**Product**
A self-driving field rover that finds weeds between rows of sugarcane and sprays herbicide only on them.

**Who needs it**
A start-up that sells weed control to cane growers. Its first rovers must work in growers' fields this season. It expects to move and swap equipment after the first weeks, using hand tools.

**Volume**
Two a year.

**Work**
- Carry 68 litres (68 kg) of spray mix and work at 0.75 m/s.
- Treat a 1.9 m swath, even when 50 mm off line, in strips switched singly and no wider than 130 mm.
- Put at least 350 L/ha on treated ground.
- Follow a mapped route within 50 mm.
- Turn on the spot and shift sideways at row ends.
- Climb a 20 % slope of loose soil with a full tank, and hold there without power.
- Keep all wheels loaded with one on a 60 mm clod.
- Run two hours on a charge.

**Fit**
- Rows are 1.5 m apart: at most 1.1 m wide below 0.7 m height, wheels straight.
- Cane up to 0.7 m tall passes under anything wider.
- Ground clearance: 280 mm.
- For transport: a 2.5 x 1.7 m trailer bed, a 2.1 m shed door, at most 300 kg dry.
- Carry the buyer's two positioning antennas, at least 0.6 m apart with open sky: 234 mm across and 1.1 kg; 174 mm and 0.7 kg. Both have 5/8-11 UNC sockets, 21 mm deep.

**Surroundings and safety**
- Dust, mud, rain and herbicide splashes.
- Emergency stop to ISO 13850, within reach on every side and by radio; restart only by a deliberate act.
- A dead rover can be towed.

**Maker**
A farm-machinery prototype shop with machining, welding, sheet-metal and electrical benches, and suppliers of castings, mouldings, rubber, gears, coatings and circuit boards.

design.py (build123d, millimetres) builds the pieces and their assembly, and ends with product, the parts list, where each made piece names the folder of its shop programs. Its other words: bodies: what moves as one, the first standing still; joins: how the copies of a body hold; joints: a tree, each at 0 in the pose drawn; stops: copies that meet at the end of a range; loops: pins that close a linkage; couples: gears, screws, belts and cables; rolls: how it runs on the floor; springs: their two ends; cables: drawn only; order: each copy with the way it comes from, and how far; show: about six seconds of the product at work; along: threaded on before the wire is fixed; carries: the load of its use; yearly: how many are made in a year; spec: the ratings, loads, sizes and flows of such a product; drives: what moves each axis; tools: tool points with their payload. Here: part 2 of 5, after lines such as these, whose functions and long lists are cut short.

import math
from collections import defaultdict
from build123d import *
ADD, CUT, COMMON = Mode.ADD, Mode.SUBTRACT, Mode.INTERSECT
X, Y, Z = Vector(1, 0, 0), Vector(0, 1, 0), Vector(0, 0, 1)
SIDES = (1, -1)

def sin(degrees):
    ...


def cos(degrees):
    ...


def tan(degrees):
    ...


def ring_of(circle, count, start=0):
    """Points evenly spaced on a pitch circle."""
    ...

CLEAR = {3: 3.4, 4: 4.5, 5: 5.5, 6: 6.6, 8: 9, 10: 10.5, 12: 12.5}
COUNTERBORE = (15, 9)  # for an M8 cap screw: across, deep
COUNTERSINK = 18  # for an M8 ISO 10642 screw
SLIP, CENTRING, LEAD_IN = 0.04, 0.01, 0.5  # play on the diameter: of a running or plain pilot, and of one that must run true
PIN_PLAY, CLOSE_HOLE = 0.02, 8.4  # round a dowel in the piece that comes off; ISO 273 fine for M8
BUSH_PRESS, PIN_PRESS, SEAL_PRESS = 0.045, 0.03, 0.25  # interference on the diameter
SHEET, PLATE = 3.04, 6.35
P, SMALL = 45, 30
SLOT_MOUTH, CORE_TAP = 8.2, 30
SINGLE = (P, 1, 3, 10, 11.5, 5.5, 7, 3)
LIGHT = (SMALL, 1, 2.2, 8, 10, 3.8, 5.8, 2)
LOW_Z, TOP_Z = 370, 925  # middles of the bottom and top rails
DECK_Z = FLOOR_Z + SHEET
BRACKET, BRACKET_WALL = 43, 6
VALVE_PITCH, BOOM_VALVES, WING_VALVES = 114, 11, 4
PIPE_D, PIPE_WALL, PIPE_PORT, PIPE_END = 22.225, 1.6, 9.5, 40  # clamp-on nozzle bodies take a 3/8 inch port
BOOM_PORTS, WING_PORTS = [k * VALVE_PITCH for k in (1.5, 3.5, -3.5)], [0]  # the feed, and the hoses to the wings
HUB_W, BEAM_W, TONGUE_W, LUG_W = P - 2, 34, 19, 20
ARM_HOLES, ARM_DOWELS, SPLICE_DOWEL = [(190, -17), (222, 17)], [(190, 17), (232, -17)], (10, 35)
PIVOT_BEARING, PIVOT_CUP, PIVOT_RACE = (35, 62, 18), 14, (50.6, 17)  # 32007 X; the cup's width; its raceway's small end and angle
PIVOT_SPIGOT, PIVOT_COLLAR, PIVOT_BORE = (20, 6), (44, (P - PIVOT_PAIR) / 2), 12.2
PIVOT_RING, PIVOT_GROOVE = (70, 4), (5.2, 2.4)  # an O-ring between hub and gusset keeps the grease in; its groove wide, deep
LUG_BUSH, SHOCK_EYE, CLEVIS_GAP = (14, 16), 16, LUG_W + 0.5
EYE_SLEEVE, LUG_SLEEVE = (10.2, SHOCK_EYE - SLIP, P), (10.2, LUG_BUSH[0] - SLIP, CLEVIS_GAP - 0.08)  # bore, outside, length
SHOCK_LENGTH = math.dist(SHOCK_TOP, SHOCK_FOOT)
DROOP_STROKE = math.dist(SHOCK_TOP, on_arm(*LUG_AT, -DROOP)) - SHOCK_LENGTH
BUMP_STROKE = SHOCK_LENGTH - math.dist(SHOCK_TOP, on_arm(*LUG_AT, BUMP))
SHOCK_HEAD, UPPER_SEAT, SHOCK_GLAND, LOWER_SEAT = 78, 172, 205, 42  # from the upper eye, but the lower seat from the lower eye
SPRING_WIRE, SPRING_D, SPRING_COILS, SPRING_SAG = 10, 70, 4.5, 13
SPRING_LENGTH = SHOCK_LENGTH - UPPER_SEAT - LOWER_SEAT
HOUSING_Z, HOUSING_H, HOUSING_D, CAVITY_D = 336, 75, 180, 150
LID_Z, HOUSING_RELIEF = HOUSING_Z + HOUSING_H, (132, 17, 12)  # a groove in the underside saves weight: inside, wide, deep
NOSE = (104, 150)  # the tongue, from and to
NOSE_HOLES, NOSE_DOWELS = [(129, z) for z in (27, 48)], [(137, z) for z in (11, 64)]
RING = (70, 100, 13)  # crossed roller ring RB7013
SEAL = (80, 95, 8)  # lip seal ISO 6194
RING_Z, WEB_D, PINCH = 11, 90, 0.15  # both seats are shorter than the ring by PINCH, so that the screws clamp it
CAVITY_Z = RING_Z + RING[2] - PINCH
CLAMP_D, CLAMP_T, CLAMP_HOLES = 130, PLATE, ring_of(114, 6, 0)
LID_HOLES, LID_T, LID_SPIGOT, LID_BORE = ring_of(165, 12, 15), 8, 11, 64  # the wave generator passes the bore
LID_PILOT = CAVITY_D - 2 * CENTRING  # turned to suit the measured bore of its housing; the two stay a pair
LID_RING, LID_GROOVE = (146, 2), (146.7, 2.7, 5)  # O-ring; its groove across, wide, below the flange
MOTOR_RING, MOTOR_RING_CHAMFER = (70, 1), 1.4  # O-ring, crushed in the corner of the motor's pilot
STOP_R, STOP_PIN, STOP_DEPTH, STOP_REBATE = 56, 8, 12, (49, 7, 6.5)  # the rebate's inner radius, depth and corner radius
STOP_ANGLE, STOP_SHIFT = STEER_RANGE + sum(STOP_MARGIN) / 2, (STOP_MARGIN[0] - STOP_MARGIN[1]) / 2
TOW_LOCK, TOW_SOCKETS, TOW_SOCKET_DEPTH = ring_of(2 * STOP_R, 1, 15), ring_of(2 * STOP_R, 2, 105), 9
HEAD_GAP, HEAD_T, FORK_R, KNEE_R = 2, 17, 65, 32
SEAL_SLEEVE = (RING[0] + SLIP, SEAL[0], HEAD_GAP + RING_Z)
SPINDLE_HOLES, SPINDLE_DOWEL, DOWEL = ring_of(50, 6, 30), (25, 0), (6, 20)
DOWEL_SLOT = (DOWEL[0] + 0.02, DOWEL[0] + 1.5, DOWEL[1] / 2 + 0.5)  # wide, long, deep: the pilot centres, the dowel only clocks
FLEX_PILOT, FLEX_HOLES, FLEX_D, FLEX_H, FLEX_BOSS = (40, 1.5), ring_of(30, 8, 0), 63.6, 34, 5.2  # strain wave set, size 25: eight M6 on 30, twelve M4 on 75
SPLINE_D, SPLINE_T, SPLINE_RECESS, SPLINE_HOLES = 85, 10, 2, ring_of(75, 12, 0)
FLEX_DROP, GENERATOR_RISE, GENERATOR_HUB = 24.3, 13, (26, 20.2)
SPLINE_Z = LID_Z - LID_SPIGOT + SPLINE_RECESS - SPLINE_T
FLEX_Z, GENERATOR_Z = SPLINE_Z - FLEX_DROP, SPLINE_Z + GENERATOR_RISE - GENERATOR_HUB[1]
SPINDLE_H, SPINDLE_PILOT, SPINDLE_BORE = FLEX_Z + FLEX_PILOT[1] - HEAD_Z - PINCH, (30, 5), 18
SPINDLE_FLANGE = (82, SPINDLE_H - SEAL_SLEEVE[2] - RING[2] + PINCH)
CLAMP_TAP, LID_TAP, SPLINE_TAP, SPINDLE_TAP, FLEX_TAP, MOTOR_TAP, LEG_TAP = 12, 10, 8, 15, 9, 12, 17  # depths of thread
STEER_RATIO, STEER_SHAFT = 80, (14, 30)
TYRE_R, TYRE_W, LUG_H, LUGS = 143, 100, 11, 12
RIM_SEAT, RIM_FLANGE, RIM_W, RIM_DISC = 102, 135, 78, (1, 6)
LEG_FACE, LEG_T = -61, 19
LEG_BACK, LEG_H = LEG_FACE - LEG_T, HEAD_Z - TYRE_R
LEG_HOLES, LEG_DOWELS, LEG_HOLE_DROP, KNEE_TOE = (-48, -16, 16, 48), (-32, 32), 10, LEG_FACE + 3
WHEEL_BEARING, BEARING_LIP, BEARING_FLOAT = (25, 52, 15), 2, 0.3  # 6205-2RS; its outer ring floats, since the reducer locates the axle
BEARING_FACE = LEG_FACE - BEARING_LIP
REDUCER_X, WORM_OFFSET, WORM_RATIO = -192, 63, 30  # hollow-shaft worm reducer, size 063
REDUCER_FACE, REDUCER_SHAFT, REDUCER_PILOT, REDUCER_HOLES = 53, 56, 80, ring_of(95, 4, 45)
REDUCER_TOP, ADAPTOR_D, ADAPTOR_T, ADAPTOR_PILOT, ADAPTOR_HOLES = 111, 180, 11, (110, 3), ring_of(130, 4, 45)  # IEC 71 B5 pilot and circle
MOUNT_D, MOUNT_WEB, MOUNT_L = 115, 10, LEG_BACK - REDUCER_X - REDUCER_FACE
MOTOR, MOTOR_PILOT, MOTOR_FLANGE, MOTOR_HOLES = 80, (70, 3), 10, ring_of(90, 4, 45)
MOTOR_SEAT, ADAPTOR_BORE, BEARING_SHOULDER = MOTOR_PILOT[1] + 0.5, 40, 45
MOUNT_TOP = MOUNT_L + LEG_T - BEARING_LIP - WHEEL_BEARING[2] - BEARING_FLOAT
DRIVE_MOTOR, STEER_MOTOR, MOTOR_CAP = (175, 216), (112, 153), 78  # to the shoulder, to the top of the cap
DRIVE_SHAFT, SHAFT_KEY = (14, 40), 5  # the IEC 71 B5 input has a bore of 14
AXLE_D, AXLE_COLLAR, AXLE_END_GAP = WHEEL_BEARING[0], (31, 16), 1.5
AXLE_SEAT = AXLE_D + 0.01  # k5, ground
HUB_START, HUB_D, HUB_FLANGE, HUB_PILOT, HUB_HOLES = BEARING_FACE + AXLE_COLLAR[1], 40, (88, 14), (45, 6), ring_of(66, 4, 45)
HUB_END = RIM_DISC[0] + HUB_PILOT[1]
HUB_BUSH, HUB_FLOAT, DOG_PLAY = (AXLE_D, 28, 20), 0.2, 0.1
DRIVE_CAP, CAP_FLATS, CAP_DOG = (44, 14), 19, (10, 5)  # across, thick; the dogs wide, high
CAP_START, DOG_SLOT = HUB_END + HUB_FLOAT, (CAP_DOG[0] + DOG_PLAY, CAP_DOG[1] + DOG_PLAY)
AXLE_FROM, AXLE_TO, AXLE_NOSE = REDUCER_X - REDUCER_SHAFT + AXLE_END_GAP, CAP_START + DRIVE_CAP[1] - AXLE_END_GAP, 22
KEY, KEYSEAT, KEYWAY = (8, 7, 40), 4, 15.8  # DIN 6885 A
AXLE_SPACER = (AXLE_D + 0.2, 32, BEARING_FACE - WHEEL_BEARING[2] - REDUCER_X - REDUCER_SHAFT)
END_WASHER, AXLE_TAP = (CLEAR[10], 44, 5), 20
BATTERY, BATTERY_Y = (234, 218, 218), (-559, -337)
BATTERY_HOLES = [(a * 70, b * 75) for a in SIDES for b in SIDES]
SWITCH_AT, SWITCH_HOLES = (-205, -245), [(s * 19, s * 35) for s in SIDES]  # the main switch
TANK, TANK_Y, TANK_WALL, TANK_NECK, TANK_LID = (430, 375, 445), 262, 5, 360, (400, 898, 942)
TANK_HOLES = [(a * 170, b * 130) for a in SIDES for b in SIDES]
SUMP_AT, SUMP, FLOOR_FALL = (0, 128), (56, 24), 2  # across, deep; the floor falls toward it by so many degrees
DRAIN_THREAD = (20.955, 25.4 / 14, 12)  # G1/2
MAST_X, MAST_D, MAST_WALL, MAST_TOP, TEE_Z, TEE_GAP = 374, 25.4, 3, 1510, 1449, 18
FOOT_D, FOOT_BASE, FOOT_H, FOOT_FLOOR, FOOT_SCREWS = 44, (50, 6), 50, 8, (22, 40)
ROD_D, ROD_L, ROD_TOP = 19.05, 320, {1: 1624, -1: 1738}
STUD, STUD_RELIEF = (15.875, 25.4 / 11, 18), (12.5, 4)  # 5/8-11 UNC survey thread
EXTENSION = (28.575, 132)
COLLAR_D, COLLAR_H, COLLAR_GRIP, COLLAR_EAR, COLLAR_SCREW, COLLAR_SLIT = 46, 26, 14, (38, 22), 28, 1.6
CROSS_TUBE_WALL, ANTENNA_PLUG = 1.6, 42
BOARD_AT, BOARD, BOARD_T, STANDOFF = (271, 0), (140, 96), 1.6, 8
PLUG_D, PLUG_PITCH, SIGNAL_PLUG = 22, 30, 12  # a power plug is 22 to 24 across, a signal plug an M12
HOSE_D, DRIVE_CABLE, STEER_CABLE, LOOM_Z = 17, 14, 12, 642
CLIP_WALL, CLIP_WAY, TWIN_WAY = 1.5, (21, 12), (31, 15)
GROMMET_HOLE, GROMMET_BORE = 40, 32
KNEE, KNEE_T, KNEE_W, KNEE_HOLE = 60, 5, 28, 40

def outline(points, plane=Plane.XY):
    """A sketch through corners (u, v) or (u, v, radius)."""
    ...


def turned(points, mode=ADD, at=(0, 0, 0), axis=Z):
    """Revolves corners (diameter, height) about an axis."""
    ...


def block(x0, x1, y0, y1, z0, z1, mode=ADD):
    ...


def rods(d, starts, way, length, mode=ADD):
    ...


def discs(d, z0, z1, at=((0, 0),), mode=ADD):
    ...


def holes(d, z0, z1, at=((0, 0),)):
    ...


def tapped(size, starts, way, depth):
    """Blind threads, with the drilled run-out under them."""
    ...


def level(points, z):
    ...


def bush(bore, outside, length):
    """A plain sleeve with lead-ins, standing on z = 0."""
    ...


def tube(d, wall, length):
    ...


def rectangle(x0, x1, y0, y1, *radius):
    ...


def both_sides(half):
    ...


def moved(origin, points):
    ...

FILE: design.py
def make_pivot_collar():
    """Goes on the sleeve's outer spigot, and presses the outer bearing home."""
    c, bore, (outside, thick) = LEAD_IN, PIVOT_SPIGOT[0] + SLIP, PIVOT_COLLAR
    with BuildPart() as part:
        turned([(bore + 2 * c, 0), (outside - 2 * c, 0), (outside, c), (outside, thick), (bore, thick), (bore, c)])
    return part.part


def make_eye_sleeve():
    return bush(*EYE_SLEEVE)


def make_lug_sleeve():
    """Clamped in the shock's clevis; the lug's bush turns on it."""
    return bush(*LUG_SLEEVE)


def make_spring():
    with BuildPart() as part:
        discs(SPRING_D, 0, SPRING_LENGTH)
        holes(SPRING_D - 2 * SPRING_WIRE, 0, SPRING_LENGTH)
    return part.part


# ================================================================ Steering head
STOP_HOLES = [(STOP_R * sin(STOP_SHIFT), s * STOP_R * cos(STOP_SHIFT)) for s in SIDES]  # one for a left corner, one for a right


def housing_plan():
    r, w = HOUSING_D / 2, TONGUE_W / 2
    flank = math.degrees(math.atan2(w, NOSE[0]) + math.acos(r / math.hypot(NOSE[0], w)))
    with BuildSketch() as plan:
        with BuildLine():
            back = CenterArc((0, 0), r, flank, 360 - 2 * flank)
            Polyline(back @ 1, (NOSE[0], -w), (NOSE[1], -w), (NOSE[1], w), (NOSE[0], w), back @ 0)
        make_face()
        fillet([v for v in plan.vertices() if abs(v.X - NOSE[0]) < 0.01], 14)
    return plan.sketch


def make_steering_housing():
    """A pot on z = 0, drawn out along x to the tongue that the arm's cheeks grip."""
    c, w, (relief, wide, deep) = LEAD_IN, TONGUE_W / 2, HOUSING_RELIEF
    with BuildPart() as part:
        extrude(housing_plan(), HOUSING_H)
        turned(rectangle(relief, relief + 2 * wide, 0, deep), CUT)
        turned([(0, 0), (SEAL[1] + 2 * c, 0), (SEAL[1], c), (SEAL[1], SEAL[2]), (WEB_D, SEAL[2]), (WEB_D, RING_Z), (RING[1], RING_Z), (RING[1], CAVITY_Z), (CAVITY_D, CAVITY_Z),
                (CAVITY_D, HOUSING_H - 1), (CAVITY_D + 2, HOUSING_H), (0, HOUSING_H)], CUT)
        tapped(5, level(CLAMP_HOLES, CAVITY_Z), -Z, CLAMP_TAP)
        tapped(5, level(LID_HOLES, HOUSING_H), -Z, LID_TAP)
        holes(STOP_PIN - PIN_PRESS, 0, STOP_DEPTH, STOP_HOLES)
        holes(CLEAR[10], 0, TOW_SOCKET_DEPTH, TOW_SOCKETS)
        rods(CLEAR[8], [(x, -w, z) for x, z in NOSE_HOLES], Y, TONGUE_W, CUT)
        rods(SPLICE_DOWEL[0] - PIN_PRESS, [(x, -w, z) for x, z in NOSE_DOWELS], Y, TONGUE_W, CUT)
    return part.part


def make_ring_clamp():
    with BuildPart() as part:
        discs(CLAMP_D, 0, CLAMP_T)
        holes(WEB_D, 0, CLAMP_T)
        holes(CLEAR[5], 0, CLAMP_T, CLAMP_HOLES)
    return part.part


def make_steering_lid():
    """Its flange lies on z = 0; it centres the motor above and the circular spline below."""
    c, spigot, (groove, wide, drop) = LEAD_IN, LID_PILOT, LID_GROOVE
    roof, seat, crush = SPLINE_RECESS - LID_SPIGOT, LID_T - MOTOR_SEAT, MOTOR_RING_CHAMFER
    with BuildPart() as part:
        turned([(LID_BORE, roof), (SPLINE_D, roof), (SPLINE_D, c - LID_SPIGOT), (SPLINE_D + 2 * c, -LID_SPIGOT), (spigot - 2, -LID_SPIGOT), (spigot, 1 - LID_SPIGOT),
                (spigot, -drop - wide / 2), (groove, -drop - wide / 2), (groove, wide / 2 - drop), (spigot, wide / 2 - drop), (spigot, 0), (HOUSING_D, 0),
                (HOUSING_D, LID_T - 1), (HOUSING_D - 2, LID_T), (MOTOR_PILOT[0] + 2 * crush, LID_T), (MOTOR_PILOT[0], LID_T - crush), (MOTOR_PILOT[0], seat), (LID_BORE, seat)])
        holes(CLEAR[5], 0, LID_T, LID_HOLES)
        tapped(5, level(MOTOR_HOLES, LID_T), -Z, MOTOR_TAP)
        tapped(4, level(SPLINE_HOLES, roof), Z, SPLINE_TAP)
    return part.part


def make_spindle():
    """Its shoulder is z = 0; the fork head's screws draw its flange down on the roller ring and the seal sleeve."""
    c, pilot, seat, top = LEAD_IN, SPINDLE_PILOT[0] - SLIP, SPINDLE_H - SPINDLE_FLANGE[1], SPINDLE_H
    with BuildPart() as part:
        turned([(0, -SPINDLE_PILOT[1]), (pilot - 2 * c, -SPINDLE_PILOT[1]), (pilot, c - SPINDLE_PILOT[1]), (pilot, 0), (RING[0] - 2, 0), (RING[0], 1), (RING[0], seat),
                (SPINDLE_FLANGE[0], seat), (SPINDLE_FLANGE[0], top - c), (SPINDLE_FLANGE[0] - 2 * c, top), (FLEX_PILOT[0], top), (FLEX_PILOT[0], top - FLEX_PILOT[1]), (0, top - FLEX_PILOT[1])])
        holes(SPINDLE_BORE, 0, top)
        tapped(8, level(SPINDLE_HOLES, 0), Z, SPINDLE_TAP)
        tapped(6, level(FLEX_HOLES, top - FLEX_PILOT[1]), -Z, FLEX_TAP)
        holes(DOWEL[0] - PIN_PRESS, 0, DOWEL[1] / 2, [SPINDLE_DOWEL])
        holes(DOWEL[0] - 0.2, 0, DOWEL[1] / 2 + 1, [SPINDLE_DOWEL])
    return part.part


def make_seal_sleeve():
    return bush(*SEAL_SLEEVE)


def stop_rebate_plan():
    """Its two walls lie flat against the pin at the ends of the steering."""
    (inner, _, corner), outer = STOP_REBATE, FORK_R + 8
    wall = [(r * cos(STOP_ANGLE) - STOP_PIN / 2 * sin(STOP_ANGLE), r * sin(STOP_ANGLE) + STOP_PIN / 2 * cos(STOP_ANGLE)) for r in (0, 2 * outer)]
    with BuildSketch() as plan:
        Circle(outer)
        Circle(inner, mode=CUT)
        add(outline(both_sides([*wall, (2 * outer, 2 * outer)])), mode=COMMON)
        fillet([v for v in plan.vertices() if v.X < 0], corner)
    return plan.sketch


def fork_head_plan():
    with BuildSketch() as plan:
        with BuildLine():
            nose = CenterArc((0, 0), FORK_R, -90, 180)
            Polyline(nose @ 1, (LEG_FACE, FORK_R), (LEG_FACE, -FORK_R), nose @ 0)
        make_face()
    return plan.sketch


def make_fork_head():
    """Its top is z = 0 and x points outboard; the knee bears on the leg, and the rebate's walls stop the steering."""
    toe = KNEE_TOE
    with BuildPart() as part:
        extrude(fork_head_plan(), -HEAD_T - KNEE_R)
        extrude(outline([(toe, -HEAD_T, KNEE_R), (toe, -4 * KNEE_R), (2 * FORK_R, -4 * KNEE_R), (2 * FORK_R, -HEAD_T)], Plane.XZ), 2 * FORK_R, both=True, mode=CUT)
        extrude(stop_rebate_plan(), STOP_REBATE[1], dir=-Z, mode=CUT)
        holes(10, -2 * HEAD_T, 0, TOW_LOCK)
        holes(SPINDLE_PILOT[0], -SPINDLE_PILOT[1] - 1, 0)
        holes(CLEAR[8], -2 * HEAD_T, 0, SPINDLE_HOLES)
        holes(COUNTERBORE[0], -2 * HEAD_T, COUNTERBORE[1] - HEAD_T, SPINDLE_HOLES)
        with BuildSketch():
            with Locations(SPINDLE_DOWEL):
                SlotOverall(DOWEL_SLOT[1], DOWEL_SLOT[0])
        extrude(amount=-DOWEL_SLOT[2], mode=CUT)
        tapped(8, [(LEG_FACE, y, -LEG_HOLE_DROP) for y in LEG_HOLES], X, LEG_TAP)
        dowels = [(LEG_FACE, y, -LEG_HOLE_DROP) for y in LEG_DOWELS]
        rods(DOWEL[0] - PIN_PRESS, dowels, X, DOWEL[1] / 2, CUT)
        rods(DOWEL[0] - 0.2, dowels, X, DOWEL[1] / 2 + 1, CUT)
    return part.part


LEG_TOP_HOLES, LEG_DOWEL_HOLES = ([(LEG_H - LEG_HOLE_DROP, y) for y in row] for row in (LEG_HOLES, LEG_DOWELS))


def fork_leg_plan():
    with BuildSketch() as plan:
        Circle(FORK_R)
        add(outline([(0, -FORK_R), (LEG_H, -FORK_R, 2), (LEG_H, FORK_R, 2), (0, FORK_R)]))
    return plan.sketch


def make_fork_leg():
    """About the axle, x up to the head; z = 0 is its inboard face, from which the bearing goes in."""
    c, seat = LEAD_IN, LEG_T - BEARING_LIP + BEARING_FLOAT
    with BuildPart() as part:
        extrude(fork_leg_plan(), LEG_T)
        turned([(0, 0), (WHEEL_BEARING[1] + 2 * c, 0), (WHEEL_BEARING[1], c), (WHEEL_BEARING[1], seat), (BEARING_SHOULDER, seat), (BEARING_SHOULDER, LEG_T), (0, LEG_T)], CUT)
        holes(CLEAR[8], 0, LEG_T, LEG_TOP_HOLES)
        holes(DOWEL[0] + PIN_PLAY, 0, LEG_T, LEG_DOWEL_HOLES)
        holes(CLOSE_HOLE, 0, LEG_T, REDUCER_HOLES)  # they clock the reducer within 1.3 at the motor, which passes the arm with 5.5
        holes(COUNTERBORE[0], LEG_T - COUNTERBORE[1], LEG_T, REDUCER_HOLES)
        holes(COUNTERBORE[0], 0, COUNTERBORE[1], LEG_TOP_HOLES)
    return part.part


# The drive motor's cable lies in a curved saddle on the steering motor, and leaves it on the steering axis
HOLDER_BAND, HOLDER_EAR, HOLDER_SLIT, HOLDER_SCREW = (6, 8.5), (56, 3.5), 2, 51  # thick, high; the ears' reach and thickness
SADDLE_R, SADDLE_TURN, SADDLE_RISE, SADDLE, SADDLE_GRIP = 45, 75, 9, (19, 14, 12), 0.4  # to the cable's middle; wide, high, its mouth
SADDLE_CENTRE = (-SADDLE_R * cos(SADDLE_TURN), -SADDLE_R * sin(SADDLE_TURN))


def cable_holder(hand):
    """A slit band round the motor's cap, whose top is z = 0; x points outboard, and the cable comes in along y. hand: -1 for its mirror image."""
    (t, high), (reach, ear), (wide, tall, mouth), centre = HOLDER_BAND, HOLDER_EAR, SADDLE, (*SADDLE_CENTRE, 0)
    with BuildPart() as part:
        discs(MOTOR_CAP + 2 * t, -high, 0)
        block(-reach, 0, -HOLDER_SLIT / 2 - ear, HOLDER_SLIT / 2 + ear, -high, 0)
        with BuildSketch(Plane(centre, X, -Y)):
            add(outline(rectangle(SADDLE_R - wide / 2, SADDLE_R + wide / 2, -high, tall)))
            add(outline(rectangle(SADDLE_R - mouth / 2, SADDLE_R + mouth / 2, SADDLE_RISE, tall)), mode=CUT)
            with Locations((SADDLE_R, SADDLE_RISE)):
                Circle((DRIVE_CABLE - SADDLE_GRIP) / 2, mode=CUT)
        revolve(axis=Axis(centre, Z), revolution_arc=SADDLE_TURN)
        holes(MOTOR_CAP, -high, 0)
        block(-reach, -MOTOR_CAP / 2 + 1, -HOLDER_SLIT / 2, HOLDER_SLIT / 2, -high, 0, CUT)
        rods(CLEAR[4], [(-HOLDER_SCREW, -2 * ear, -high / 2)], Y, 4 * ear, CUT)
        if hand < 0:
            mirror(about=Plane.XZ, mode=Mode.REPLACE)
    return part.part


def make_cable_holder():
    return cable_holder(1)


def make_mirrored_cable_holder():
    return cable_holder(-1)


# ================================================================ Wheel drive
def make_reducer_mount():
    """From the reducer's face at z = 0 to the leg, where its spigot centres it and shuts the bearing in."""
    c, spigot, top = LEAD_IN, WHEEL_BEARING[1] - SLIP, MOUNT_TOP
    with BuildPart() as part:
        turned([(REDUCER_PILOT + 2 * c, 0), (MOUNT_D - 2, 0), (MOUNT_D, 1), (MOUNT_D, MOUNT_L - 1), (MOUNT_D - 2, MOUNT_L), (spigot, MOUNT_L), (spigot, top - c), (spigot - 2 * c, top),
                (BEARING_SHOULDER, top), (BEARING_SHOULDER, MOUNT_L - MOUNT_WEB), (REDUCER_PILOT, MOUNT_L - MOUNT_WEB), (REDUCER_PILOT, c)])
        holes(CLEAR[8], 0, MOUNT_L, REDUCER_HOLES)
    return part.part


def make_motor_adaptor():
    c, pilot, deep, seat = LEAD_IN, ADAPTOR_PILOT[0] - SLIP, ADAPTOR_PILOT[1], ADAPTOR_T - MOTOR_SEAT
    with BuildPart() as part:
        turned([(ADAPTOR_BORE, -deep), (pilot - 2 * c, -deep), (pilot, c - deep), (pilot, 0), (ADAPTOR_D - 2, 0), (ADAPTOR_D, 1), (ADAPTOR_D, ADAPTOR_T - 1), (ADAPTOR_D - 2, ADAPTOR_T),
                (MOTOR_PILOT[0] + 2 * c, ADAPTOR_T), (MOTOR_PILOT[0], ADAPTOR_T - c), (MOTOR_PILOT[0], seat), (ADAPTOR_BORE, seat)])
        with Locations(*level(ADAPTOR_HOLES, ADAPTOR_T)):
            CounterSinkHole(CLEAR[8] / 2, COUNTERSINK / 2, ADAPTOR_T, 90)
        holes(5, -deep, ADAPTOR_T, MOTOR_HOLES)
    return part.part


def make_axle():
    """Along z, which runs outboard from the tyre's middle; the key faces +x, and the drive cap bears on the shoulder behind the hexagon."""
    d, seat = AXLE_D - SLIP, BEARING_FACE - WHEEL_BEARING[2]
    with BuildPart() as part:
        turned([(0, AXLE_FROM), (d - 2, AXLE_FROM), (d, AXLE_FROM + 1), (d, seat - 1), (AXLE_SEAT, seat), (AXLE_SEAT, BEARING_FACE), (AXLE_COLLAR[0], BEARING_FACE), (AXLE_COLLAR[0], HUB_START),
                (d, HUB_START), (d, CAP_START - LEAD_IN), (d - 2 * LEAD_IN, CAP_START), (AXLE_NOSE, CAP_START), (AXLE_NOSE, AXLE_TO - 2), (AXLE_NOSE - 4, AXLE_TO), (0, AXLE_TO)])
        with BuildSketch(Plane.XY.offset(CAP_START)):
            Circle(AXLE_D)
            RegularPolygon((CAP_FLATS - SLIP) / 2, 6, major_radius=False, mode=CUT)
        extrude(amount=DRIVE_CAP[1], mode=CUT)
        with BuildSketch(Plane.YZ.offset(AXLE_D / 2 - KEYSEAT)):
            with Locations((0, REDUCER_X)):
                SlotOverall(KEY[2], KEY[0], rotation=90)
        extrude(amount=KEY[1], mode=CUT)
        tapped(10, [(0, 0, AXLE_FROM)], Z, AXLE_TAP)
        tapped(10, [(0, 0, AXLE_TO)], -Z, AXLE_TAP)
    return part.part


def make_axle_spacer():
    return bush(*AXLE_SPACER)


def make_end_washer():
    return bush(*END_WASHER)


def make_wheel_hub():
    """A slot across its pilot takes the drive cap's dogs."""
    c, face, pilot, bore, (wide, deep) = LEAD_IN, RIM_DISC[0], HUB_PILOT[0] - 0.1, HUB_BUSH[1], DOG_SLOT
    back = face - HUB_FLANGE[1]
    with BuildPart() as part:
        turned([(bore + 2 * c, HUB_START), (HUB_D - 2, HUB_START), (HUB_D, HUB_START + 1), (HUB_D, back), (HUB_FLANGE[0] - 2, back), (HUB_FLANGE[0], back + 1), (HUB_FLANGE[0], face - 1),
                (HUB_FLANGE[0] - 2, face), (pilot, face), (pilot, HUB_END - 1), (pilot - 2, HUB_END), (bore + 2 * c, HUB_END), (bore, HUB_END - c), (bore, HUB_START + c)])
        block(-pilot, pilot, -wide / 2, wide / 2, HUB_END - deep, HUB_END, CUT)
        holes(10, back, face, HUB_HOLES)
    return part.part


def make_drive_cap():
    """It bears on the axle's shoulder at z = 0; its dogs hang below, along x."""
    c, (d, thick), (wide, high), inside = LEAD_IN, DRIVE_CAP, CAP_DOG, HUB_BUSH[1]
    with BuildPart() as part:
        turned([(0, 0), (inside, 0), (inside, -high), (d - 2 * c, -high), (d, c - high), (d, thick - c), (d - 2 * c, thick), (0, thick)])
        for s in SIDES:
            block(-d, d, s * wide / 2, s * d, -high, 0, CUT)
        hexagon(CAP_FLATS, 0, thick, CUT)
    return part.part


# ================================================================ Boom pipes and masts
def valve_places(count):
    return [(k - (count - 1) / 2) * VALVE_PITCH for k in range(count)]


def spray_pipe(count, ports):
    """Along x; its ports face -y, toward the valves' seats."""
    half = valve_places(count)[-1] + PIPE_END
    with BuildPart() as part:
        rods(PIPE_D, [(-half, 0, 0)], X, 2 * half)
        rods(PIPE_D - 2 * PIPE_WALL, [(-half, 0, 0)], X, 2 * half, CUT)
        rods(PIPE_PORT, [(x, 0, 0) for x in valve_places(count) + ports], -Y, PIPE_D, CUT)
    return part.part


def make_boom_pipe():
    return spray_pipe(BOOM_VALVES, BOOM_PORTS)


def make_wing_pipe():
    return spray_pipe(WING_VALVES, WING_PORTS)


MAST_L, CROSS_TUBE_L = MAST_TOP - TOP_Z - P - FOOT_FLOOR, 2 * (MAST_X - TEE_GAP)


def make_mast():
    return tube(MAST_D, MAST_WALL, MAST_L)


def make_cross_tube():
    return tube(MAST_D, CROSS_TUBE_WALL, CROSS_TUBE_L)


FOOT_BORE = MAST_D + 0.2


def make_mast_foot():
    with BuildPart() as part:
        turned([(CLEAR[8], 0), (FOOT_BASE[0], 0), FOOT_BASE, (FOOT_D, FOOT_BASE[1]), (FOOT_D, FOOT_H - 1), (FOOT_D - 2, FOOT_H), (FOOT_BORE + 2, FOOT_H), (FOOT_BORE, FOOT_H - 1),
                (FOOT_BORE, FOOT_FLOOR), (CLEAR[8], FOOT_FLOOR)])
        rods(6, [(0, 0, z) for z in FOOT_SCREWS], X, FOOT_D, CUT)
    return part.part


def collar_plan():
    reach, wide = COLLAR_EAR
    with BuildSketch() as plan:
        Circle(COLLAR_D / 2)
        add(outline([(0, -wide / 2), (reach, -wide / 2, 3), (reach, wide / 2, 3), (0, wide / 2)]))
        fillet([v for v in plan.vertices() if 0 < v.X < COLLAR_D / 2], 5.5)
    return plan.sketch


def make_mast_collar():
    """A set screw holds it on the mast; its slit closes on the sliding antenna rod."""
    reach, wide = COLLAR_EAR
    with BuildPart() as part:
        extrude(collar_plan(), COLLAR_H)
        holes(FOOT_BORE, 0, COLLAR_GRIP)
        rods(6, [(0, 0, COLLAR_GRIP / 2)], -X, COLLAR_D, CUT)
        holes(ROD_D + SLIP, 0, COLLAR_H)
        block(0, reach, -COLLAR_SLIT / 2, COLLAR_SLIT / 2, 0, COLLAR_H, CUT)
        rods(CLEAR[6], [(COLLAR_SCREW, 0, COLLAR_H / 2)], -Y, wide, CUT)
        rods(6, [(COLLAR_SCREW, 0, COLLAR_H / 2)], Y, wide, CUT)
    return part.part


def stud(d):
    """Corners of a 5/8-11 stud on a shoulder of diameter d at z = 0."""
    (thread, _, length), (neck, relief) = STUD, STUD_RELIEF
    return [(d, 0), (neck, 0), (neck, relief), (thread, relief), (thread, length - 1.5), (thread - 3, length), (0, length)]


def make_antenna_rod():
    with BuildPart() as part:
        turned([(0, -ROD_L), (ROD_D - 2, -ROD_L), (ROD_D, 1 - ROD_L), *stud(ROD_D)])
    return part.part


SOCKET_TAP, SOCKET_DRILL = 21, (13.5, 30)


def make_pole_extension():
    d, length = EXTENSION
    with BuildPart() as part:
        turned([(0, SOCKET_DRILL[1] - length), (SOCKET_DRILL[0], SOCKET_DRILL[1] - length), (SOCKET_DRILL[0], SOCKET_TAP - length), (STUD[0], SOCKET_TAP - length), (STUD[0], -length), (d, -length), *stud(d)])
    return part.part


# ================================================================ Standard parts
CAP_HEAD = {3: (5.5, 2.5), 4: (7, 3), 5: (8.5, 4), 6: (10, 5), 8: (13, 6), 10: (16, 8), 12: (18, 10)}  # across, key
BUTTON_HEAD = {4: (7.6, 2.2, 2.5), 5: (9.5, 2.75, 3), 6: (10.5, 3.3, 4), 8: (14, 4.4, 5), 10: (17.5, 5.5, 6)}  # across, high, key
LOCKNUT = {4: (7, 3.2, 5), 6: (10, 5.2, 7), 8: (13, 6.8, 9.2), 10: (16, 8.4, 11.4), 12: (18, 10.8, 14.4)}  # flats, thread, high
WASHER = {8: (8.4, 16, 1.6), 10: (10.5, 20, 2), 12: (13, 24, 2.5)}
PIVOT_WASHER = (13, 35, 5)  # DIN 6340 M12, hardened: it bridges the spigot's hole in the gusset
WIDE_WASHER, LOCK_WASHER, DISC_SPRING = (8.4, 24, 2), (10.7, 16.6, 2), (12.2, 25, 1.5, 1.65)  # bore, outside, thick, fitted height


def hexagon(flats, z0, z1, mode=ADD):
    with BuildSketch(Plane.XY.offset(z0)) as sketch:
        RegularPolygon(flats / 2, 6, major_radius=False)
    extrude(sketch.sketch, z1 - z0, mode=mode)


def shank(d, length):
    return [(0, -length), (d - 1.2, -length), (d, 0.6 - length)]


def make_cap_screw(d, length):
    head, key = CAP_HEAD[d]
    with BuildPart() as part:
        turned([*shank(d, length), (d, 0), (head, 0), (head, 0.9 * d), (0.9 * head, d), (0, d)])
        hexagon(key, 0.45 * d, d, CUT)
    return part.part


def make_button_screw(d, length):
    head, high, key = BUTTON_HEAD[d]
    with BuildPart() as part:
        with BuildSketch(Plane.XZ):
            with BuildLine():
                Polyline((0.6 * key, high), (0, high), (0, -length), (d / 2 - 0.6, -length), (d / 2, 0.6 - length), (d / 2, 0), (head / 2, 0), (head / 2, 0.15 * high))
                RadiusArc((0.6 * key, high), (head / 2, 0.15 * high), 0.6 * head)
            make_face()
        revolve(axis=Axis.Z)
        hexagon(key, 0.4 * high, high, CUT)
    return part.part


def make_sunk_screw(d, length):
    with BuildPart() as part:
        turned([*shank(d, length), (d, -0.62 * d), (2.24 * d, 0), (0, 0)])
        hexagon(BUTTON_HEAD[d][2], -0.44 * d, 0, CUT)
    return part.part


def make_set_screw(d, length):
    with BuildPart() as part:
        turned([*shank(d, length), (d, 0), (0, 0)])
        hexagon(d / 2, -d / 2, 0, CUT)
    return part.part


def make_locknut(d):
    flats, thread, high = LOCKNUT[d]
    with BuildPart() as part:
        hexagon(flats, 0, thread)
        turned([(d, thread), (0.94 * flats, thread), (0.8 * flats, high), (d, high)])
        holes(d, 0, high)
    return part.part


def plain_ring(bore, outside, length):
    with BuildPart() as part:
        discs(outside, 0, length)
        holes(bore, 0, length)
    return part.part


def make_washer(d):
    return plain_ring(*WASHER[d])


def make_wide_washer():
    return plain_ring(*WIDE_WASHER)


def make_lock_washer():
    return plain_ring(*LOCK_WASHER)


def make_disc_spring():
    """As fitted: three quarters flat, it presses with 2.9 kN."""
    bore, outside, thick, high = DISC_SPRING
    with BuildPart() as part:
        turned([(bore, high - thick), (outside - 2, 0), (outside, 0), (outside, thick), (bore + 3, high), (bore, high)])
    return part.part


def make_pivot_washer():
    return plain_ring(*PIVOT_WASHER)


def make_dowel(d, length):
    c = d / 10
    with BuildPart() as part:
        turned([(0, 0), (d - 2 * c, 0), (d, c), (d, length - c), (d - 2 * c, length), (0, length)])
    return part.part


def make_key():
    with BuildPart() as part:
        with BuildSketch():
            SlotOverall(KEY[2], KEY[0])
        extrude(amount=KEY[1])
    return part.part


def make_slot_nut(d):
    """For the 45 profiles, whose face is z = 0."""
    lip = SINGLE[2]
    with BuildPart() as part:  # the sprung ball that keeps it in its place in the slot is left out
        extrude(outline([(3.9, -1), (3.9, -lip), (8, -lip), (8, -10), (-8, -10), (-8, -lip), (-3.9, -lip), (-3.9, -1)], Plane.YZ), 9, both=True)
        holes(d, -10, -lip)
        holes(d, -lip, 0)
    return part.part


def make_small_slot_nut():
    lip = LIGHT[2]
    with BuildPart() as part:
        side = [(3.9, -0.7), (3.9, -lip), (7, -lip), (7, -5), (5, -7)]
        extrude(outline(side + [(-u, v) for u, v in reversed(side)], Plane.YZ), 8, both=True)
        holes(6, -7, 0)
    return part.part


JOINER_HOLES = [(x, 0) for x in (-70, -25, 25, 70)]


def make_slot_joiner():
    with BuildPart() as part:
        block(-90, 90, -8, 8, -11, -SINGLE[2])
        holes(8, -11, 0, JOINER_HOLES)
    return part.part


CONNECTOR_LEG, CONNECTOR_SCREW = 32, 20


def make_inner_connector():
    """An L that lies in the slots of two profiles, whose faces are z = 0 and x = 0, and keys them to each other."""
    lip, leg = SINGLE[2], CONNECTOR_LEG
    with BuildPart() as part:
        extrude(outline([(leg, -1), (-1, -1), (-1, leg), (-10, leg), (-10, -10), (leg, -10)], Plane.XZ), 3.9, both=True)
        block(0.5, leg, -8, 8, -10, -lip)
        block(-10, -lip, -8, 8, 0.5, leg)
        holes(6, -10, 0, [(CONNECTOR_SCREW, 0)])
        rods(6, [(0, 0, CONNECTOR_SCREW)], -X, 10, CUT)
    return part.part

def cast_bracket(leg, wide, t, radius, screw, hole):
    """Die-cast; its legs lie on z = 0 and x = 0, between two hollow-curved webs."""
    with BuildPart() as part:
        with BuildSketch(Plane.XZ):
            with BuildLine():
                Polyline((t, leg), (0, leg), (0, 0), (leg, 0), (leg, t))
                RadiusArc((leg, t), (t, leg), radius)
            make_face()
        extrude(amount=wide / 2, both=True)
        block(t, leg, 4 - wide / 2, wide / 2 - 4, t, leg, CUT)
        holes(CLEAR[screw], 0, t, [(hole, 0)])
        rods(CLEAR[screw], [(0, 0, hole)], X, t, CUT)
    return part.part


def make_corner_bracket():
    return cast_bracket(BRACKET, BRACKET, BRACKET_WALL, 60, 8, P / 2)


def make_knee():
    return cast_bracket(KNEE, KNEE_W, KNEE_T, 65, 6, KNEE_HOLE)


def make_eye_bolt():
    with BuildPart() as part:
        turned([*shank(8, 13), (8, 0), (20, 0), (18, 6), (0, 6)])
        with Locations(Plane.XZ.shift_origin((0, 0, 19))):
            Torus(14, 4)
    return part.part


def inner_ring(bore, outside, width):
    land = bore + 0.32 * (outside - bore)
    with BuildPart() as part:
        turned([(bore, 0.6), (bore + 1.2, 0), (land, 0), (land, 0.3 * width), (land + 4, 0.3 * width), (land + 4, 0.7 * width), (land, 0.7 * width), (land, width), (bore + 1.2, width), (bore, width - 0.6)])
    return part.part


def outer_ring(bore, outside, width):
    land = bore + 0.32 * (outside - bore) + 0.1
    low, high = 0.3 * width - 0.02, 0.7 * width + 0.02
    with BuildPart() as part:
        turned([(outside, 0.6), (outside - 1.2, 0), (land + 4, 0), (land + 4, 0.3), (land, 0.3), (land, low), (land + 4, low), (land + 4, high), (land, high), (land, width - 0.3), (land + 4, width - 0.3), (land + 4, width), (outside - 1.2, width), (outside, width - 0.6)])
    return part.part


def make_wheel_bearing_inner():
    return inner_ring(*WHEEL_BEARING)


def make_wheel_bearing_outer():
    return outer_ring(*WHEEL_BEARING)


def make_roller_ring_inner():
    return inner_ring(*RING)


def make_roller_ring_outer():
    return outer_ring(*RING)


def make_lip_seal():
    bore, outside, width = SEAL[0], SEAL[1] + SEAL_PRESS, SEAL[2]
    with BuildPart() as part:
        turned([(outside, 0), (outside, width), (outside - 3, width), (outside - 3, 2), (bore + 5, 2), (bore + 3, width - 2), (bore - 0.4, width - 3), (bore + 2, 0)])
    return part.part


def make_lid_ring():
    with BuildPart() as part:
        Torus((LID_GROOVE[0] + CAVITY_D) / 4, LID_RING[1] / 2)
    return part.part


def make_motor_ring():
    with BuildPart() as part:
        Torus(sum(MOTOR_RING) / 2, MOTOR_RING[1] / 2)
    return part.part


def pivot_race(z):
    return PIVOT_RACE[0] + 2 * z * tan(PIVOT_RACE[1])


def make_pivot_bearing_inner():
    bore, _, width = PIVOT_BEARING
    with BuildPart() as part:
        turned([(bore, 0.6), (bore + 1.2, 0), (bore + 7, 0), (bore + 7, 1), (pivot_race(1) - 0.1, 1), (pivot_race(PIVOT_CUP) - 0.1, PIVOT_CUP), (bore + 14, width - 2), (bore + 14, width),
                (bore + 1.2, width), (bore, width - 0.6)])
    return part.part


def make_pivot_bearing_outer():
    """The cup, its thick edge on z = 0."""
    outside = PIVOT_BEARING[1]
    with BuildPart() as part:
        turned([(pivot_race(0), 0), (outside - 1.2, 0), (outside, 0.6), (outside, PIVOT_CUP), (pivot_race(PIVOT_CUP), PIVOT_CUP)])
    return part.part


def make_pivot_ring():
    with BuildPart() as part:
        Torus(sum(PIVOT_RING) / 2, PIVOT_RING[1] / 2)
    return part.part


def make_hub_bush():
    return plain_ring(HUB_BUSH[0], HUB_BUSH[1] + BUSH_PRESS, HUB_BUSH[2])


def make_lug_bush():
    return plain_ring(LUG_BUSH[0], LUG_BUSH[1] + BUSH_PRESS, LUG_W)


def make_friction_washer():
    return plain_ring(*WASHER[12])


def make_standoff():
    with BuildPart() as part:
        hexagon(5.5, 0, STANDOFF)
        discs(3, -4, 0)
        holes(3, STANDOFF - 6.5, STANDOFF)
    return part.part


def slot_clip(wide, high):
    """A band that stands on a profile's face, z = 0, and grips in its slot; the way through it lies along x."""
    t = CLIP_WALL
    with BuildPart() as part:
        extrude(outline(rectangle(-wide / 2 - t, wide / 2 + t, 0, high + 2 * t, 4.5), Plane.YZ), 5, both=True)
        extrude(outline(rectangle(-wide / 2, wide / 2, t, high + t, 3), Plane.YZ), 5, both=True, mode=CUT)
        block(-SLOT_MOUTH / 2, SLOT_MOUTH / 2, -SLOT_MOUTH / 2, SLOT_MOUTH / 2, -3, 0)
    return part.part


def make_cable_clip():
    return slot_clip(*CLIP_WAY)


def make_twin_clip():
    return slot_clip(*TWIN_WAY)


def make_hose_clip():
    return slot_clip(HOSE_D + 1, HOSE_D + 1)


def make_grommet():
    """Its lower lip is tapered, so that a thumb pushes it through the sheet."""
    d, bore = GROMMET_HOLE, GROMMET_BORE
    with BuildPart() as part:
        turned([(bore, -3), (d - 2, -3), (d + 2.5, -0.8), (d + 2.5, 0), (d, 0), (d, SHEET), (d + 6, SHEET), (d + 6, SHEET + 2), (bore, SHEET + 2)])
    return part.part


# ================================================================ Bought units
PLUG_DROP, PLUG_REACH = 20, 54


def motor_case(shoulder, top, bore, braked=False):
    """An 80 mm servo motor on z = 0, with its encoder under the cap and the plug toward x. A braked one has an angled plug."""
    with BuildPart() as part:
        with BuildSketch():
            RectangleRounded(MOTOR, MOTOR, 4)
        extrude(amount=shoulder)
        with BuildSketch(Plane.XY.offset(MOTOR_FLANGE)):
            with PolarLocations(54, 4, 45):
                SlotOverall(30, 12)
        extrude(amount=shoulder, mode=CUT)
        with BuildSketch(Plane.XY.offset(MOTOR_FLANGE + 6)):
            with PolarLocations(MOTOR / 2, 4):
                with GridLocations(1, 10, 1, 5):
                    Rectangle(4, 3)
        extrude(amount=shoulder - MOTOR_FLANGE - 24, mode=CUT)
        turned([(0, shoulder), (MOTOR_CAP, shoulder), (MOTOR_CAP, top, 3), (0, top)])
        discs(MOTOR_PILOT[0] - SLIP, -MOTOR_PILOT[1], 0)
        rods(PLUG_D, [(30, 0, top - PLUG_DROP)], X, PLUG_REACH - 30)
        if braked:
            discs(PLUG_D + 2, top - PLUG_DROP - PLUG_D / 2 - 1, top, [(PLUG_REACH, 0)])
        holes(CLEAR[5], 0, MOTOR_FLANGE, MOTOR_HOLES)
        turned([(0, -MOTOR_PILOT[1]), (bore + 0.1, -MOTOR_PILOT[1]), (bore + 0.1, 15), (41, 15), (41, shoulder - 20), (bore + 0.1, shoulder - 20), (bore + 0.1, shoulder), (0, shoulder)], CUT)
    return part.part


def motor_rotor(shoulder, journal, shaft):
    (d, length), key = shaft, SHAFT_KEY
    with BuildPart() as part:
        turned([(0, -length), (d - 1, -length), (d - 0.02, 0.5 - length), (d - 0.02, -8), (journal, -8), (journal, 15.05), (40, 15.05), (40, shoulder - 20.05), (journal, shoulder - 20.05), (journal, shoulder - 1), (0, shoulder - 1)])
        block(0, d / 2 + 0.4 * key, -key / 2, key / 2, 1 - length, -10)
        holes(5, -length, 12 - length)
    return part.part


def make_drive_motor():
    return motor_case(*DRIVE_MOTOR, 20, braked=True)


def make_drive_rotor():
    return motor_rotor(DRIVE_MOTOR[0], 20, DRIVE_SHAFT)


def make_steering_motor():
    return motor_case(*STEER_MOTOR, 17)


def make_steering_rotor():
    return motor_rotor(STEER_MOTOR[0], 17, STEER_SHAFT)


def make_circular_spline():
    with BuildPart() as part:
        discs(SPLINE_D - CENTRING, -SPLINE_T, 0)
        chamfer(part.edges().filter_by(GeomType.CIRCLE), LEAD_IN)
        holes(FLEX_D + 0.1, -SPLINE_T, 0)
        holes(CLEAR[4], -SPLINE_T, 0, SPLINE_HOLES)
    return part.part


def make_flexspline():
    boss = FLEX_PILOT[0] - CENTRING
    with BuildPart() as part:
        turned([(16, 0), (boss - 1, 0), (boss, 0.5), (boss, 3), (FLEX_D, 3), (FLEX_D, FLEX_H - 0.3), (FLEX_D - 0.6, FLEX_H), (FLEX_D - 2, FLEX_H), (FLEX_D - 2, 4), (boss, 4), (boss, FLEX_BOSS), (16, FLEX_BOSS)])
        holes(CLEAR[6], 0, FLEX_BOSS, FLEX_HOLES)
    return part.part


def make_wave_generator():
    """Its hub stands on z = 0, and its bearing lies inside the circular spline's teeth."""
    d, (hub, long), floor = STEER_SHAFT[0], GENERATOR_HUB, LID_Z + LID_T - STEER_SHAFT[1] - GENERATOR_Z
    low = SPLINE_Z - GENERATOR_Z + LEAD_IN
    high = low + SPLINE_T - 2 * LEAD_IN
    with BuildPart() as part:
        turned([(CLEAR[5], 0), (hub, 0), (hub, low), (FLEX_D - 4.1, low), (FLEX_D - 2.1, low + 1), (FLEX_D - 2.1, high), (hub, high), (hub, long), (d, long), (d, floor), (CLEAR[5], floor)])
        block(0, d / 2 + 2.3, -SHAFT_KEY / 2, SHAFT_KEY / 2, floor, long, CUT)
    return part.part


def make_reducer_case():
    """The output lies along y; the worm stands at +x, under the motor flange."""
    back, front, half, side, worm = -72, 102, 72, 50, (WORM_OFFSET, 0, 0)
    floor, cover_screws, feet = side - 9, ring_of(120, 8, 22.5), [(x, s * 50) for x in (back + 22, front - 22) for s in SIDES]
    with BuildPart() as part:
        extrude(outline(rectangle(back, front, -half, half, 4), Plane.XZ), side, both=True)
        for s in SIDES:
            extrude(outline(rectangle(back + 11, front - 11, 11 - half, half - 11, 6), Plane.XZ.offset(s * side)), s * (floor - side), mode=CUT)
            block(back + 16, front - 70, -30, 30, s * half, s * (half - 7), CUT)
        block(back, back + 12, -30, 30, -half, half, CUT)
        for s in SIDES:
            block(front - 6, front, s * 22, s * 38, -half, half - 8, CUT)
        with GridLocations(1, 13, 1, 4):
            block(back + 1, back + 13, -1.5, 1.5, 10 - half, half - 10)
            for s in SIDES:
                block(back + 16, front - 70, -1.5, 1.5, s * (half - 7), s * (half - 1))
        rods(110, [(0, -REDUCER_FACE, 0)], Y, 2 * REDUCER_FACE)
        rods(REDUCER_PILOT - SLIP, [(0, -REDUCER_SHAFT, 0)], Y, 2 * REDUCER_SHAFT)
        rods(36, [(WORM_OFFSET + 12, 3 - side, -12)], Y, 2 * side - 6)
        for s in SIDES:  # each side has a cover on eight screws, two cooling ribs along the worm, and four holes for feet
            heads = [(x, s * floor, z) for x, z in cover_screws]
            rods(13, heads, s * Y, 3)
            rods(8.5, heads, s * Y, 8)
            with BuildSketch(Plane.XZ.offset(-s * (floor + 8))):
                with Locations(*cover_screws):
                    RegularPolygon(2, 6, major_radius=False)
            extrude(amount=s * 3, mode=CUT)
            for x in (68, 80):
                block(x - 1.5, x + 1.5, s * floor, s * (floor + 5), 0, 42)
            rods(8.5, [(x, s * floor, z) for x, z in feet], -s * Y, 10, CUT)
        turned([(50, -half), (53, -half), (53, 1.5 - half), (50, 1.5 - half)], CUT, worm)  # the rim of the worm's end cap
        turned([(0, half - 8), (76, half - 8), (92, half + 2), (128, 98), (ADAPTOR_D - 4, 98), (ADAPTOR_D, 100), (ADAPTOR_D, REDUCER_TOP), (ADAPTOR_PILOT[0], REDUCER_TOP),
                (ADAPTOR_PILOT[0], REDUCER_TOP - 4), (0, REDUCER_TOP - 4)], at=worm)
        for a in (45, 135):
            web = Plane(worm, x_dir=(cos(a), sin(a), 0), z_dir=(sin(a), -cos(a), 0))
            extrude(outline([(-54, half - 1), (54, half - 1), (60, 98), (-60, 98)], web), 6, both=True)
        turned([(0, -66), (17.1, -66), (17.1, -50), (30, -50), (30, 40), (21.1, 40), (21.1, 61.95), (35.1, 61.95), (35.1, REDUCER_TOP), (0, REDUCER_TOP)], CUT, worm)
        holes(8, 98, REDUCER_TOP, moved(worm, ADAPTOR_HOLES))
        rods(110, [(0, -16.05, 0)], Y, 32.1, CUT)
        rods(45.1, [(0, -REDUCER_SHAFT, 0)], Y, 2 * REDUCER_SHAFT, CUT)
        for s in SIDES:
            rods(70, [(0, s * REDUCER_SHAFT, 0)], -s * Y, 2, CUT)
            rods(8, [(x, s * REDUCER_FACE, z) for x, z in REDUCER_HOLES], -s * Y, 15, CUT)
    return part.part


def make_reducer_worm():
    d = DRIVE_SHAFT[0]
    with BuildPart() as part:
        turned([(0, -65), (17, -65), (17, -49.95), (21, -49.95), (21, 32), (29, 32), (29, 39.95), (21, 39.95), (21, 62), (35, 62), (35, 106), (d, 106), (d, 76), (0, 76)])
        block(0, d / 2 + 2.3, -SHAFT_KEY / 2, SHAFT_KEY / 2, 76, 106, CUT)
    return part.part


def make_reducer_wheel():
    with BuildPart() as part:
        discs(45, -REDUCER_SHAFT, REDUCER_SHAFT)
        discs(104, -16, 16)
        holes(AXLE_D, -REDUCER_SHAFT, REDUCER_SHAFT)
        block(0, KEYWAY, -KEY[0] / 2, KEY[0] / 2, -REDUCER_SHAFT, REDUCER_SHAFT, CUT)
    return part.part


def make_tyre():
    """A pneumatic tyre with two rows of chevron lugs."""
    crown, side, bead = 2 * (TYRE_R - LUG_H), TYRE_W / 2, RIM_W / 2
    with BuildPart() as part:
        wall = [(RIM_SEAT, bead), (RIM_FLANGE + 1, bead), (RIM_FLANGE + 7, side - 5), (160, side - 3), (163, side - 1), (190, side), (194, side - 1.5), (220, side - 3), (222, side - 1), (228, side - 1), (230, side - 4), (248, side - 8), (259, side - 18), (crown, side - 32)]
        turned(both_sides(wall))
        for s in SIDES:
            with BuildPart(mode=Mode.PRIVATE) as lug:
                extrude(outline([(u, s * v) for u, v in ((-22, -3), (-5, -3), (20, 33), (22, side), (3, side), (1, 35))], Plane.YZ.offset(100)), 50)
                flank = [(110, -5), (110, side - 6), (116, side - 1), (131, side - 1), (139, side - 11), (TYRE_R + 2, side - 36), (TYRE_R + 2, -5)]
                extrude(outline([(r, s * v) for r, v in flank], Plane.XZ), 30, both=True, mode=COMMON)
                discs(2 * TYRE_R, -side, side, mode=COMMON)
            with PolarLocations(0, LUGS, 90 / LUGS * (1 - s)):
                add(lug.part)
        turned(both_sides([(RIM_SEAT - 2, bead - 9), (150, bead - 7), (180, side - 9), (224, side - 11), (242, side - 20), (crown - 16, side - 34)]), CUT)
    return part.part


def make_rim():
    bead, (back, face), well = RIM_W / 2, RIM_DISC, RIM_SEAT - 6
    with BuildPart() as part:
        turned([(HUB_PILOT[0], face), (well, face, 3), (well, bead - 6), (well + 14, bead + 3), (RIM_FLANGE, bead + 3), (RIM_FLANGE, bead), (RIM_SEAT, bead), (RIM_SEAT, -bead),
                (RIM_FLANGE, -bead), (RIM_FLANGE, -bead - 3), (well + 14, -bead - 3), (well, 6 - bead), (well, back), (HUB_PILOT[0], back)])
        holes(CLEAR[10], back, face, HUB_HOLES)
    return part.part


def make_shock_head():
    """The upper eye is the origin, z runs up the shock, and the gas reservoir hangs at +x."""
    with BuildPart() as part:
        rods(38, [(0, 0.1 - P / 2, 0)], Y, P - 0.2)
        turned([(0, -SHOCK_HEAD), (56, -SHOCK_HEAD), (56, -50), (32, -36), (32, -8), (0, -8)])
        holes(7, -SHOCK_HEAD, -54, ring_of(58, 10, 18))
        extrude(outline([(0, -24), (22, -30), (84, -64), (84, -76), (0, -60)], Plane.XZ), 11, both=True)
        turned([(0, -172), (50, -172), (56, -169), (56, -163), (54, -162), (56, -161), (56, -73), (30, -63), (0, -63)], at=(66, 0, 0))
        rods(14, [(70, 0, -64)], Vector(sin(30), 0, cos(30)), 14)  # the damping adjuster
        rods(SHOCK_EYE, [(0, -P, 0)], Y, 2 * P, CUT)
    return part.part


PISTON_D, PISTON_H, GLAND_H, REBOUND_H = 30, 10, 10, 14
REBOUND_Z = SHOCK_LENGTH - SHOCK_GLAND + GLAND_H + DROOP_STROKE
# The bump stop stands in a steel cup on the rod, and touches at 3.5 degrees of bump. At the end of the range it is squeezed by 40 per cent,
# and the cup's rim meets the gland: the front motor adaptors are then still 10 clear of the battery rails.
BUFFER_H, BUFFER_CUP = 20, (42, 36, 12)  # the cup across, inside, deep
BUFFER_Z = SHOCK_LENGTH - SHOCK_GLAND - BUMP_STROKE - BUFFER_CUP[2]


def make_shock_barrel():
    """Carries the upper spring seat, and ends in the gland on which both buffers land."""
    top, seat, gland = -SHOCK_HEAD, -UPPER_SEAT, BUFFER_CUP[0]
    with BuildPart() as part:
        rings = [p for z in (top - 36, top - 72) for p in ((50, z), (47, z - 1), (47, z - 3), (50, z - 4))]
        turned([(PISTON_D, top), (50, top), *rings, (50, seat + 4), (SPRING_D, seat + 4), (SPRING_D, seat), (48, seat), (48, seat - 6), (gland, seat - 6), (gland, -SHOCK_GLAND),
                (14.06, -SHOCK_GLAND), (14.06, GLAND_H - SHOCK_GLAND), (PISTON_D, GLAND_H - SHOCK_GLAND)])
    return part.part


CLEVIS_W, SEAT_THREAD, SEAT_T = 38, (48, 1.5, 24), 8


def make_shock_rod():
    """The lower eye is the origin: clevis, thread for the spring seat, the bump stop's cup, rod and piston."""
    piston, gap, (thread, _, start), (cup, inside, deep) = REBOUND_Z + REBOUND_H, CLEVIS_GAP / 2, SEAT_THREAD, BUFFER_CUP
    with BuildPart() as part:
        extrude(outline([(-13, 30), (-13, -13, 12), (13, -13, 12), (13, 30)], Plane.XZ), CLEVIS_W / 2, both=True)
        block(-20, 20, -gap, gap, -20, 20, CUT)
        turned([(0, start), (thread, start), (thread, LOWER_SEAT + 6), (22, LOWER_SEAT + 6), (22, BUFFER_Z - 8), (cup, BUFFER_Z - 3), (cup, BUFFER_Z + deep), (inside, BUFFER_Z + deep),
                (inside, BUFFER_Z), (14, BUFFER_Z), (14, piston), (PISTON_D - 0.06, piston), (PISTON_D - 0.06, piston + PISTON_H), (0, piston + PISTON_H)])
        rods(10.1, [(0, -P, 0)], Y, 2 * P, CUT)
    return part.part


def make_spring_seat():
    """Screws up the rod's foot to preload the spring."""
    with BuildPart() as part:
        turned([(SEAT_THREAD[0], -SEAT_T), (56, -SEAT_T), (76, -SEAT_T / 2), (76, 0), (SEAT_THREAD[0], 0)])
    return part.part


def make_bump_stop():
    with BuildPart() as part:
        turned([(14, 0), (30, 0), (26, BUFFER_H), (14, BUFFER_H)])
    return part.part


def make_rebound_buffer():
    """Under the piston; it cushions the end of the droop when the rover brakes or pulls hard."""
    with BuildPart() as part:
        turned([(14, 0), (22, 0), (26, REBOUND_H), (14, REBOUND_H)])
    return part.part


POLES, POLE_Z, POLE_L = (-60, 60), 170, 16


def make_battery():
    w, l, h = BATTERY
    with BuildPart() as part:
        block(-w / 2, w / 2, -l / 2, l / 2, 0, h)
        fillet(part.edges(), 3)
        rods(20, [(-w / 2, y, POLE_Z) for y in POLES], -X, POLE_L)  # under insulating caps
        rods(26, [(-w / 2, 0, 110)], -X, 6)  # the charging socket
        holes(8, 0, 14, BATTERY_HOLES)
    return part.part


SWITCH_FOOT, SWITCH_POLES, SWITCH_H = 5, (-28, 28), 46


def make_main_switch():
    """A breaker with a lever between its two covered studs."""
    with BuildPart() as part:
        extrude(outline(rectangle(-27, 27, -43, 43, 6)), SWITCH_FOOT)
        extrude(outline(rectangle(-24, 24, -18, 18, 4)), 32)
        discs(20, 0, SWITCH_H, [(0, y) for y in SWITCH_POLES])
        block(-24, 4, -7, 7, 32, 41)
        holes(CLEAR[6], 0, SWITCH_FOOT, SWITCH_HOLES)
    return part.part


BARB, BARB_BORE, NECK_WALL = 13, 10, 10
NECK_THREAD, LID_ROOF, LID_GASKET = (TANK_NECK, 8, 18), 12, 3  # across, pitch, long
NECK_TOP = LID_ROOF + 0.8 * LID_GASKET  # below the lid's top: the rim squeezes the gasket by a fifth
TANK_OUTLET, TANK_RETURN = (180, TANK[1] / 2 + 16, 342), (180, TANK[1] / 2 + 16, 402)


def make_tank():
    """68 litres, with moulded-in inserts and a return; the floor falls to a sump, from which the pick-up tube draws and the drain leaves."""
    (w, l, h), t, neck, (sump, deep) = TANK, TANK_WALL, TANK_LID[2] - NECK_TOP - DECK_Z, SUMP
    pick_up, floor = (TANK_OUTLET[0], l / 2 - 22), DRAIN_THREAD[2] - deep
    with BuildPart() as room:
        block(t - w / 2, w / 2 - t, t - l / 2, l / 2 - t, t - 1, h - t)
        fillet(room.edges(), 30 - t)
        turned([(0, 0), (2 * w, 0), (2 * w, t + w * tan(FLOOR_FALL)), (0, t)], CUT, (*SUMP_AT, 0))
    with BuildLine() as dip:
        FilletPolyline((*pick_up, TANK_OUTLET[2] + 10), (*pick_up, 70), (*SUMP_AT, 45), (*SUMP_AT, floor + 8), radius=25)
    with BuildPart() as part:
        block(-w / 2, w / 2, -l / 2, l / 2, 0, h)
        fillet(part.edges(), 30)
        discs(TANK_NECK, h - 20, neck)
        discs(sump, -deep, 0, [SUMP_AT])
        add(room.part, mode=CUT)
        holes(TANK_NECK - 2 * NECK_WALL, h - 30, neck)
        turned([(0, -deep), (DRAIN_THREAD[0], -deep), (DRAIN_THREAD[0], floor), (sump - 2 * t, floor + 4), (sump - 2 * t, 2 * t), (0, 2 * t)], CUT, (*SUMP_AT, 0))
        rods(BARB, [TANK_OUTLET], -Y, 38)
        rods(BARB, [TANK_RETURN], -Y, 18)
        for d, mode in ((18, ADD), (BARB - 1, CUT)):
            with BuildSketch(Plane(dip.line @ 0)):
                Circle(d / 2)
            sweep(path=dip.line, mode=mode)
        discs(18, TANK_OUTLET[2] + 10, TANK_OUTLET[2] + 13, [pick_up])
        rods(BARB_BORE, [TANK_OUTLET, TANK_RETURN], -Y, 38, CUT)
        discs(24, 1, 20, TANK_HOLES)
        holes(8, 0, 14, TANK_HOLES)
    return part.part


def make_tank_lid():
    """Its top is z = 0; a vent stands in the dished middle, between two grips."""
    d, skirt = TANK_LID[0], TANK_LID[1] - TANK_LID[2]
    with BuildPart() as part:
        turned([(0, -7), (286, -7), (300, 0), (330, 0), (d - 10, -8, 5), (d, skirt), (d - 8, skirt), (d - 18, -16), (TANK_NECK + 12, -16), (TANK_NECK + 12, -34), (TANK_NECK, -34), (TANK_NECK, -LID_ROOF),
                (330, -LID_ROOF), (320, -5), (302, -5), (288, -11), (0, -11)])
        with BuildSketch(Plane.XY.offset(-7)):
            with PolarLocations(112, 2, 130):
                SlotOverall(70, 12, rotation=90)
        extrude(amount=6)
        holes(3, -12, 0)
    return part.part


def make_lid_gasket():
    """At its free thickness."""
    return plain_ring(TANK_NECK - 2 * NECK_WALL - 2, TANK_NECK - 1, LID_GASKET)


DRAIN_BALL, DRAIN_BORE, DRAIN_L = (22, -22), 13, 44  # across, below the shoulder


def make_drain_valve():
    """Its shoulder is z = 0, and its stem looks along y."""
    (thread, _, length), (ball, z) = DRAIN_THREAD, DRAIN_BALL
    with BuildPart() as part:
        turned([(0, length - 1), (thread, length - 1), (thread, 0), (26, 0), (26, -8), (31, -10), (31, -34), (20, -36), (20, -DRAIN_L), (0, -DRAIN_L)])
        hexagon(27, -8, 0)
        rods(16, [(0, 0, z)], Y, 21)
        holes(DRAIN_BORE, -DRAIN_L, length)
        rods(ball + 0.05, [(0, -ball / 2, z)], Y, ball, CUT)
        rods(8.05, [(0, 0, z)], Y, 21, CUT)
    return part.part


def make_drain_handle():
    """Plug, stem and wings, about y; shut as drawn."""
    ball = DRAIN_BALL[0]
    with BuildPart() as part:
        rods(ball, [(0, 0.02 - ball / 2, 0)], Y, ball - 0.04)
        rods(8, [(0, 0, 0)], Y, 24)
        with BuildSketch(Plane.XZ.offset(-22)):
            SlotOverall(40, 10)
        extrude(amount=-10)
        rods(DRAIN_BORE, [(-ball, 0, 0)], X, 2 * ball, CUT)
    return part.part


COIL_Y, COIL_HEIGHT = (26, 52), 56
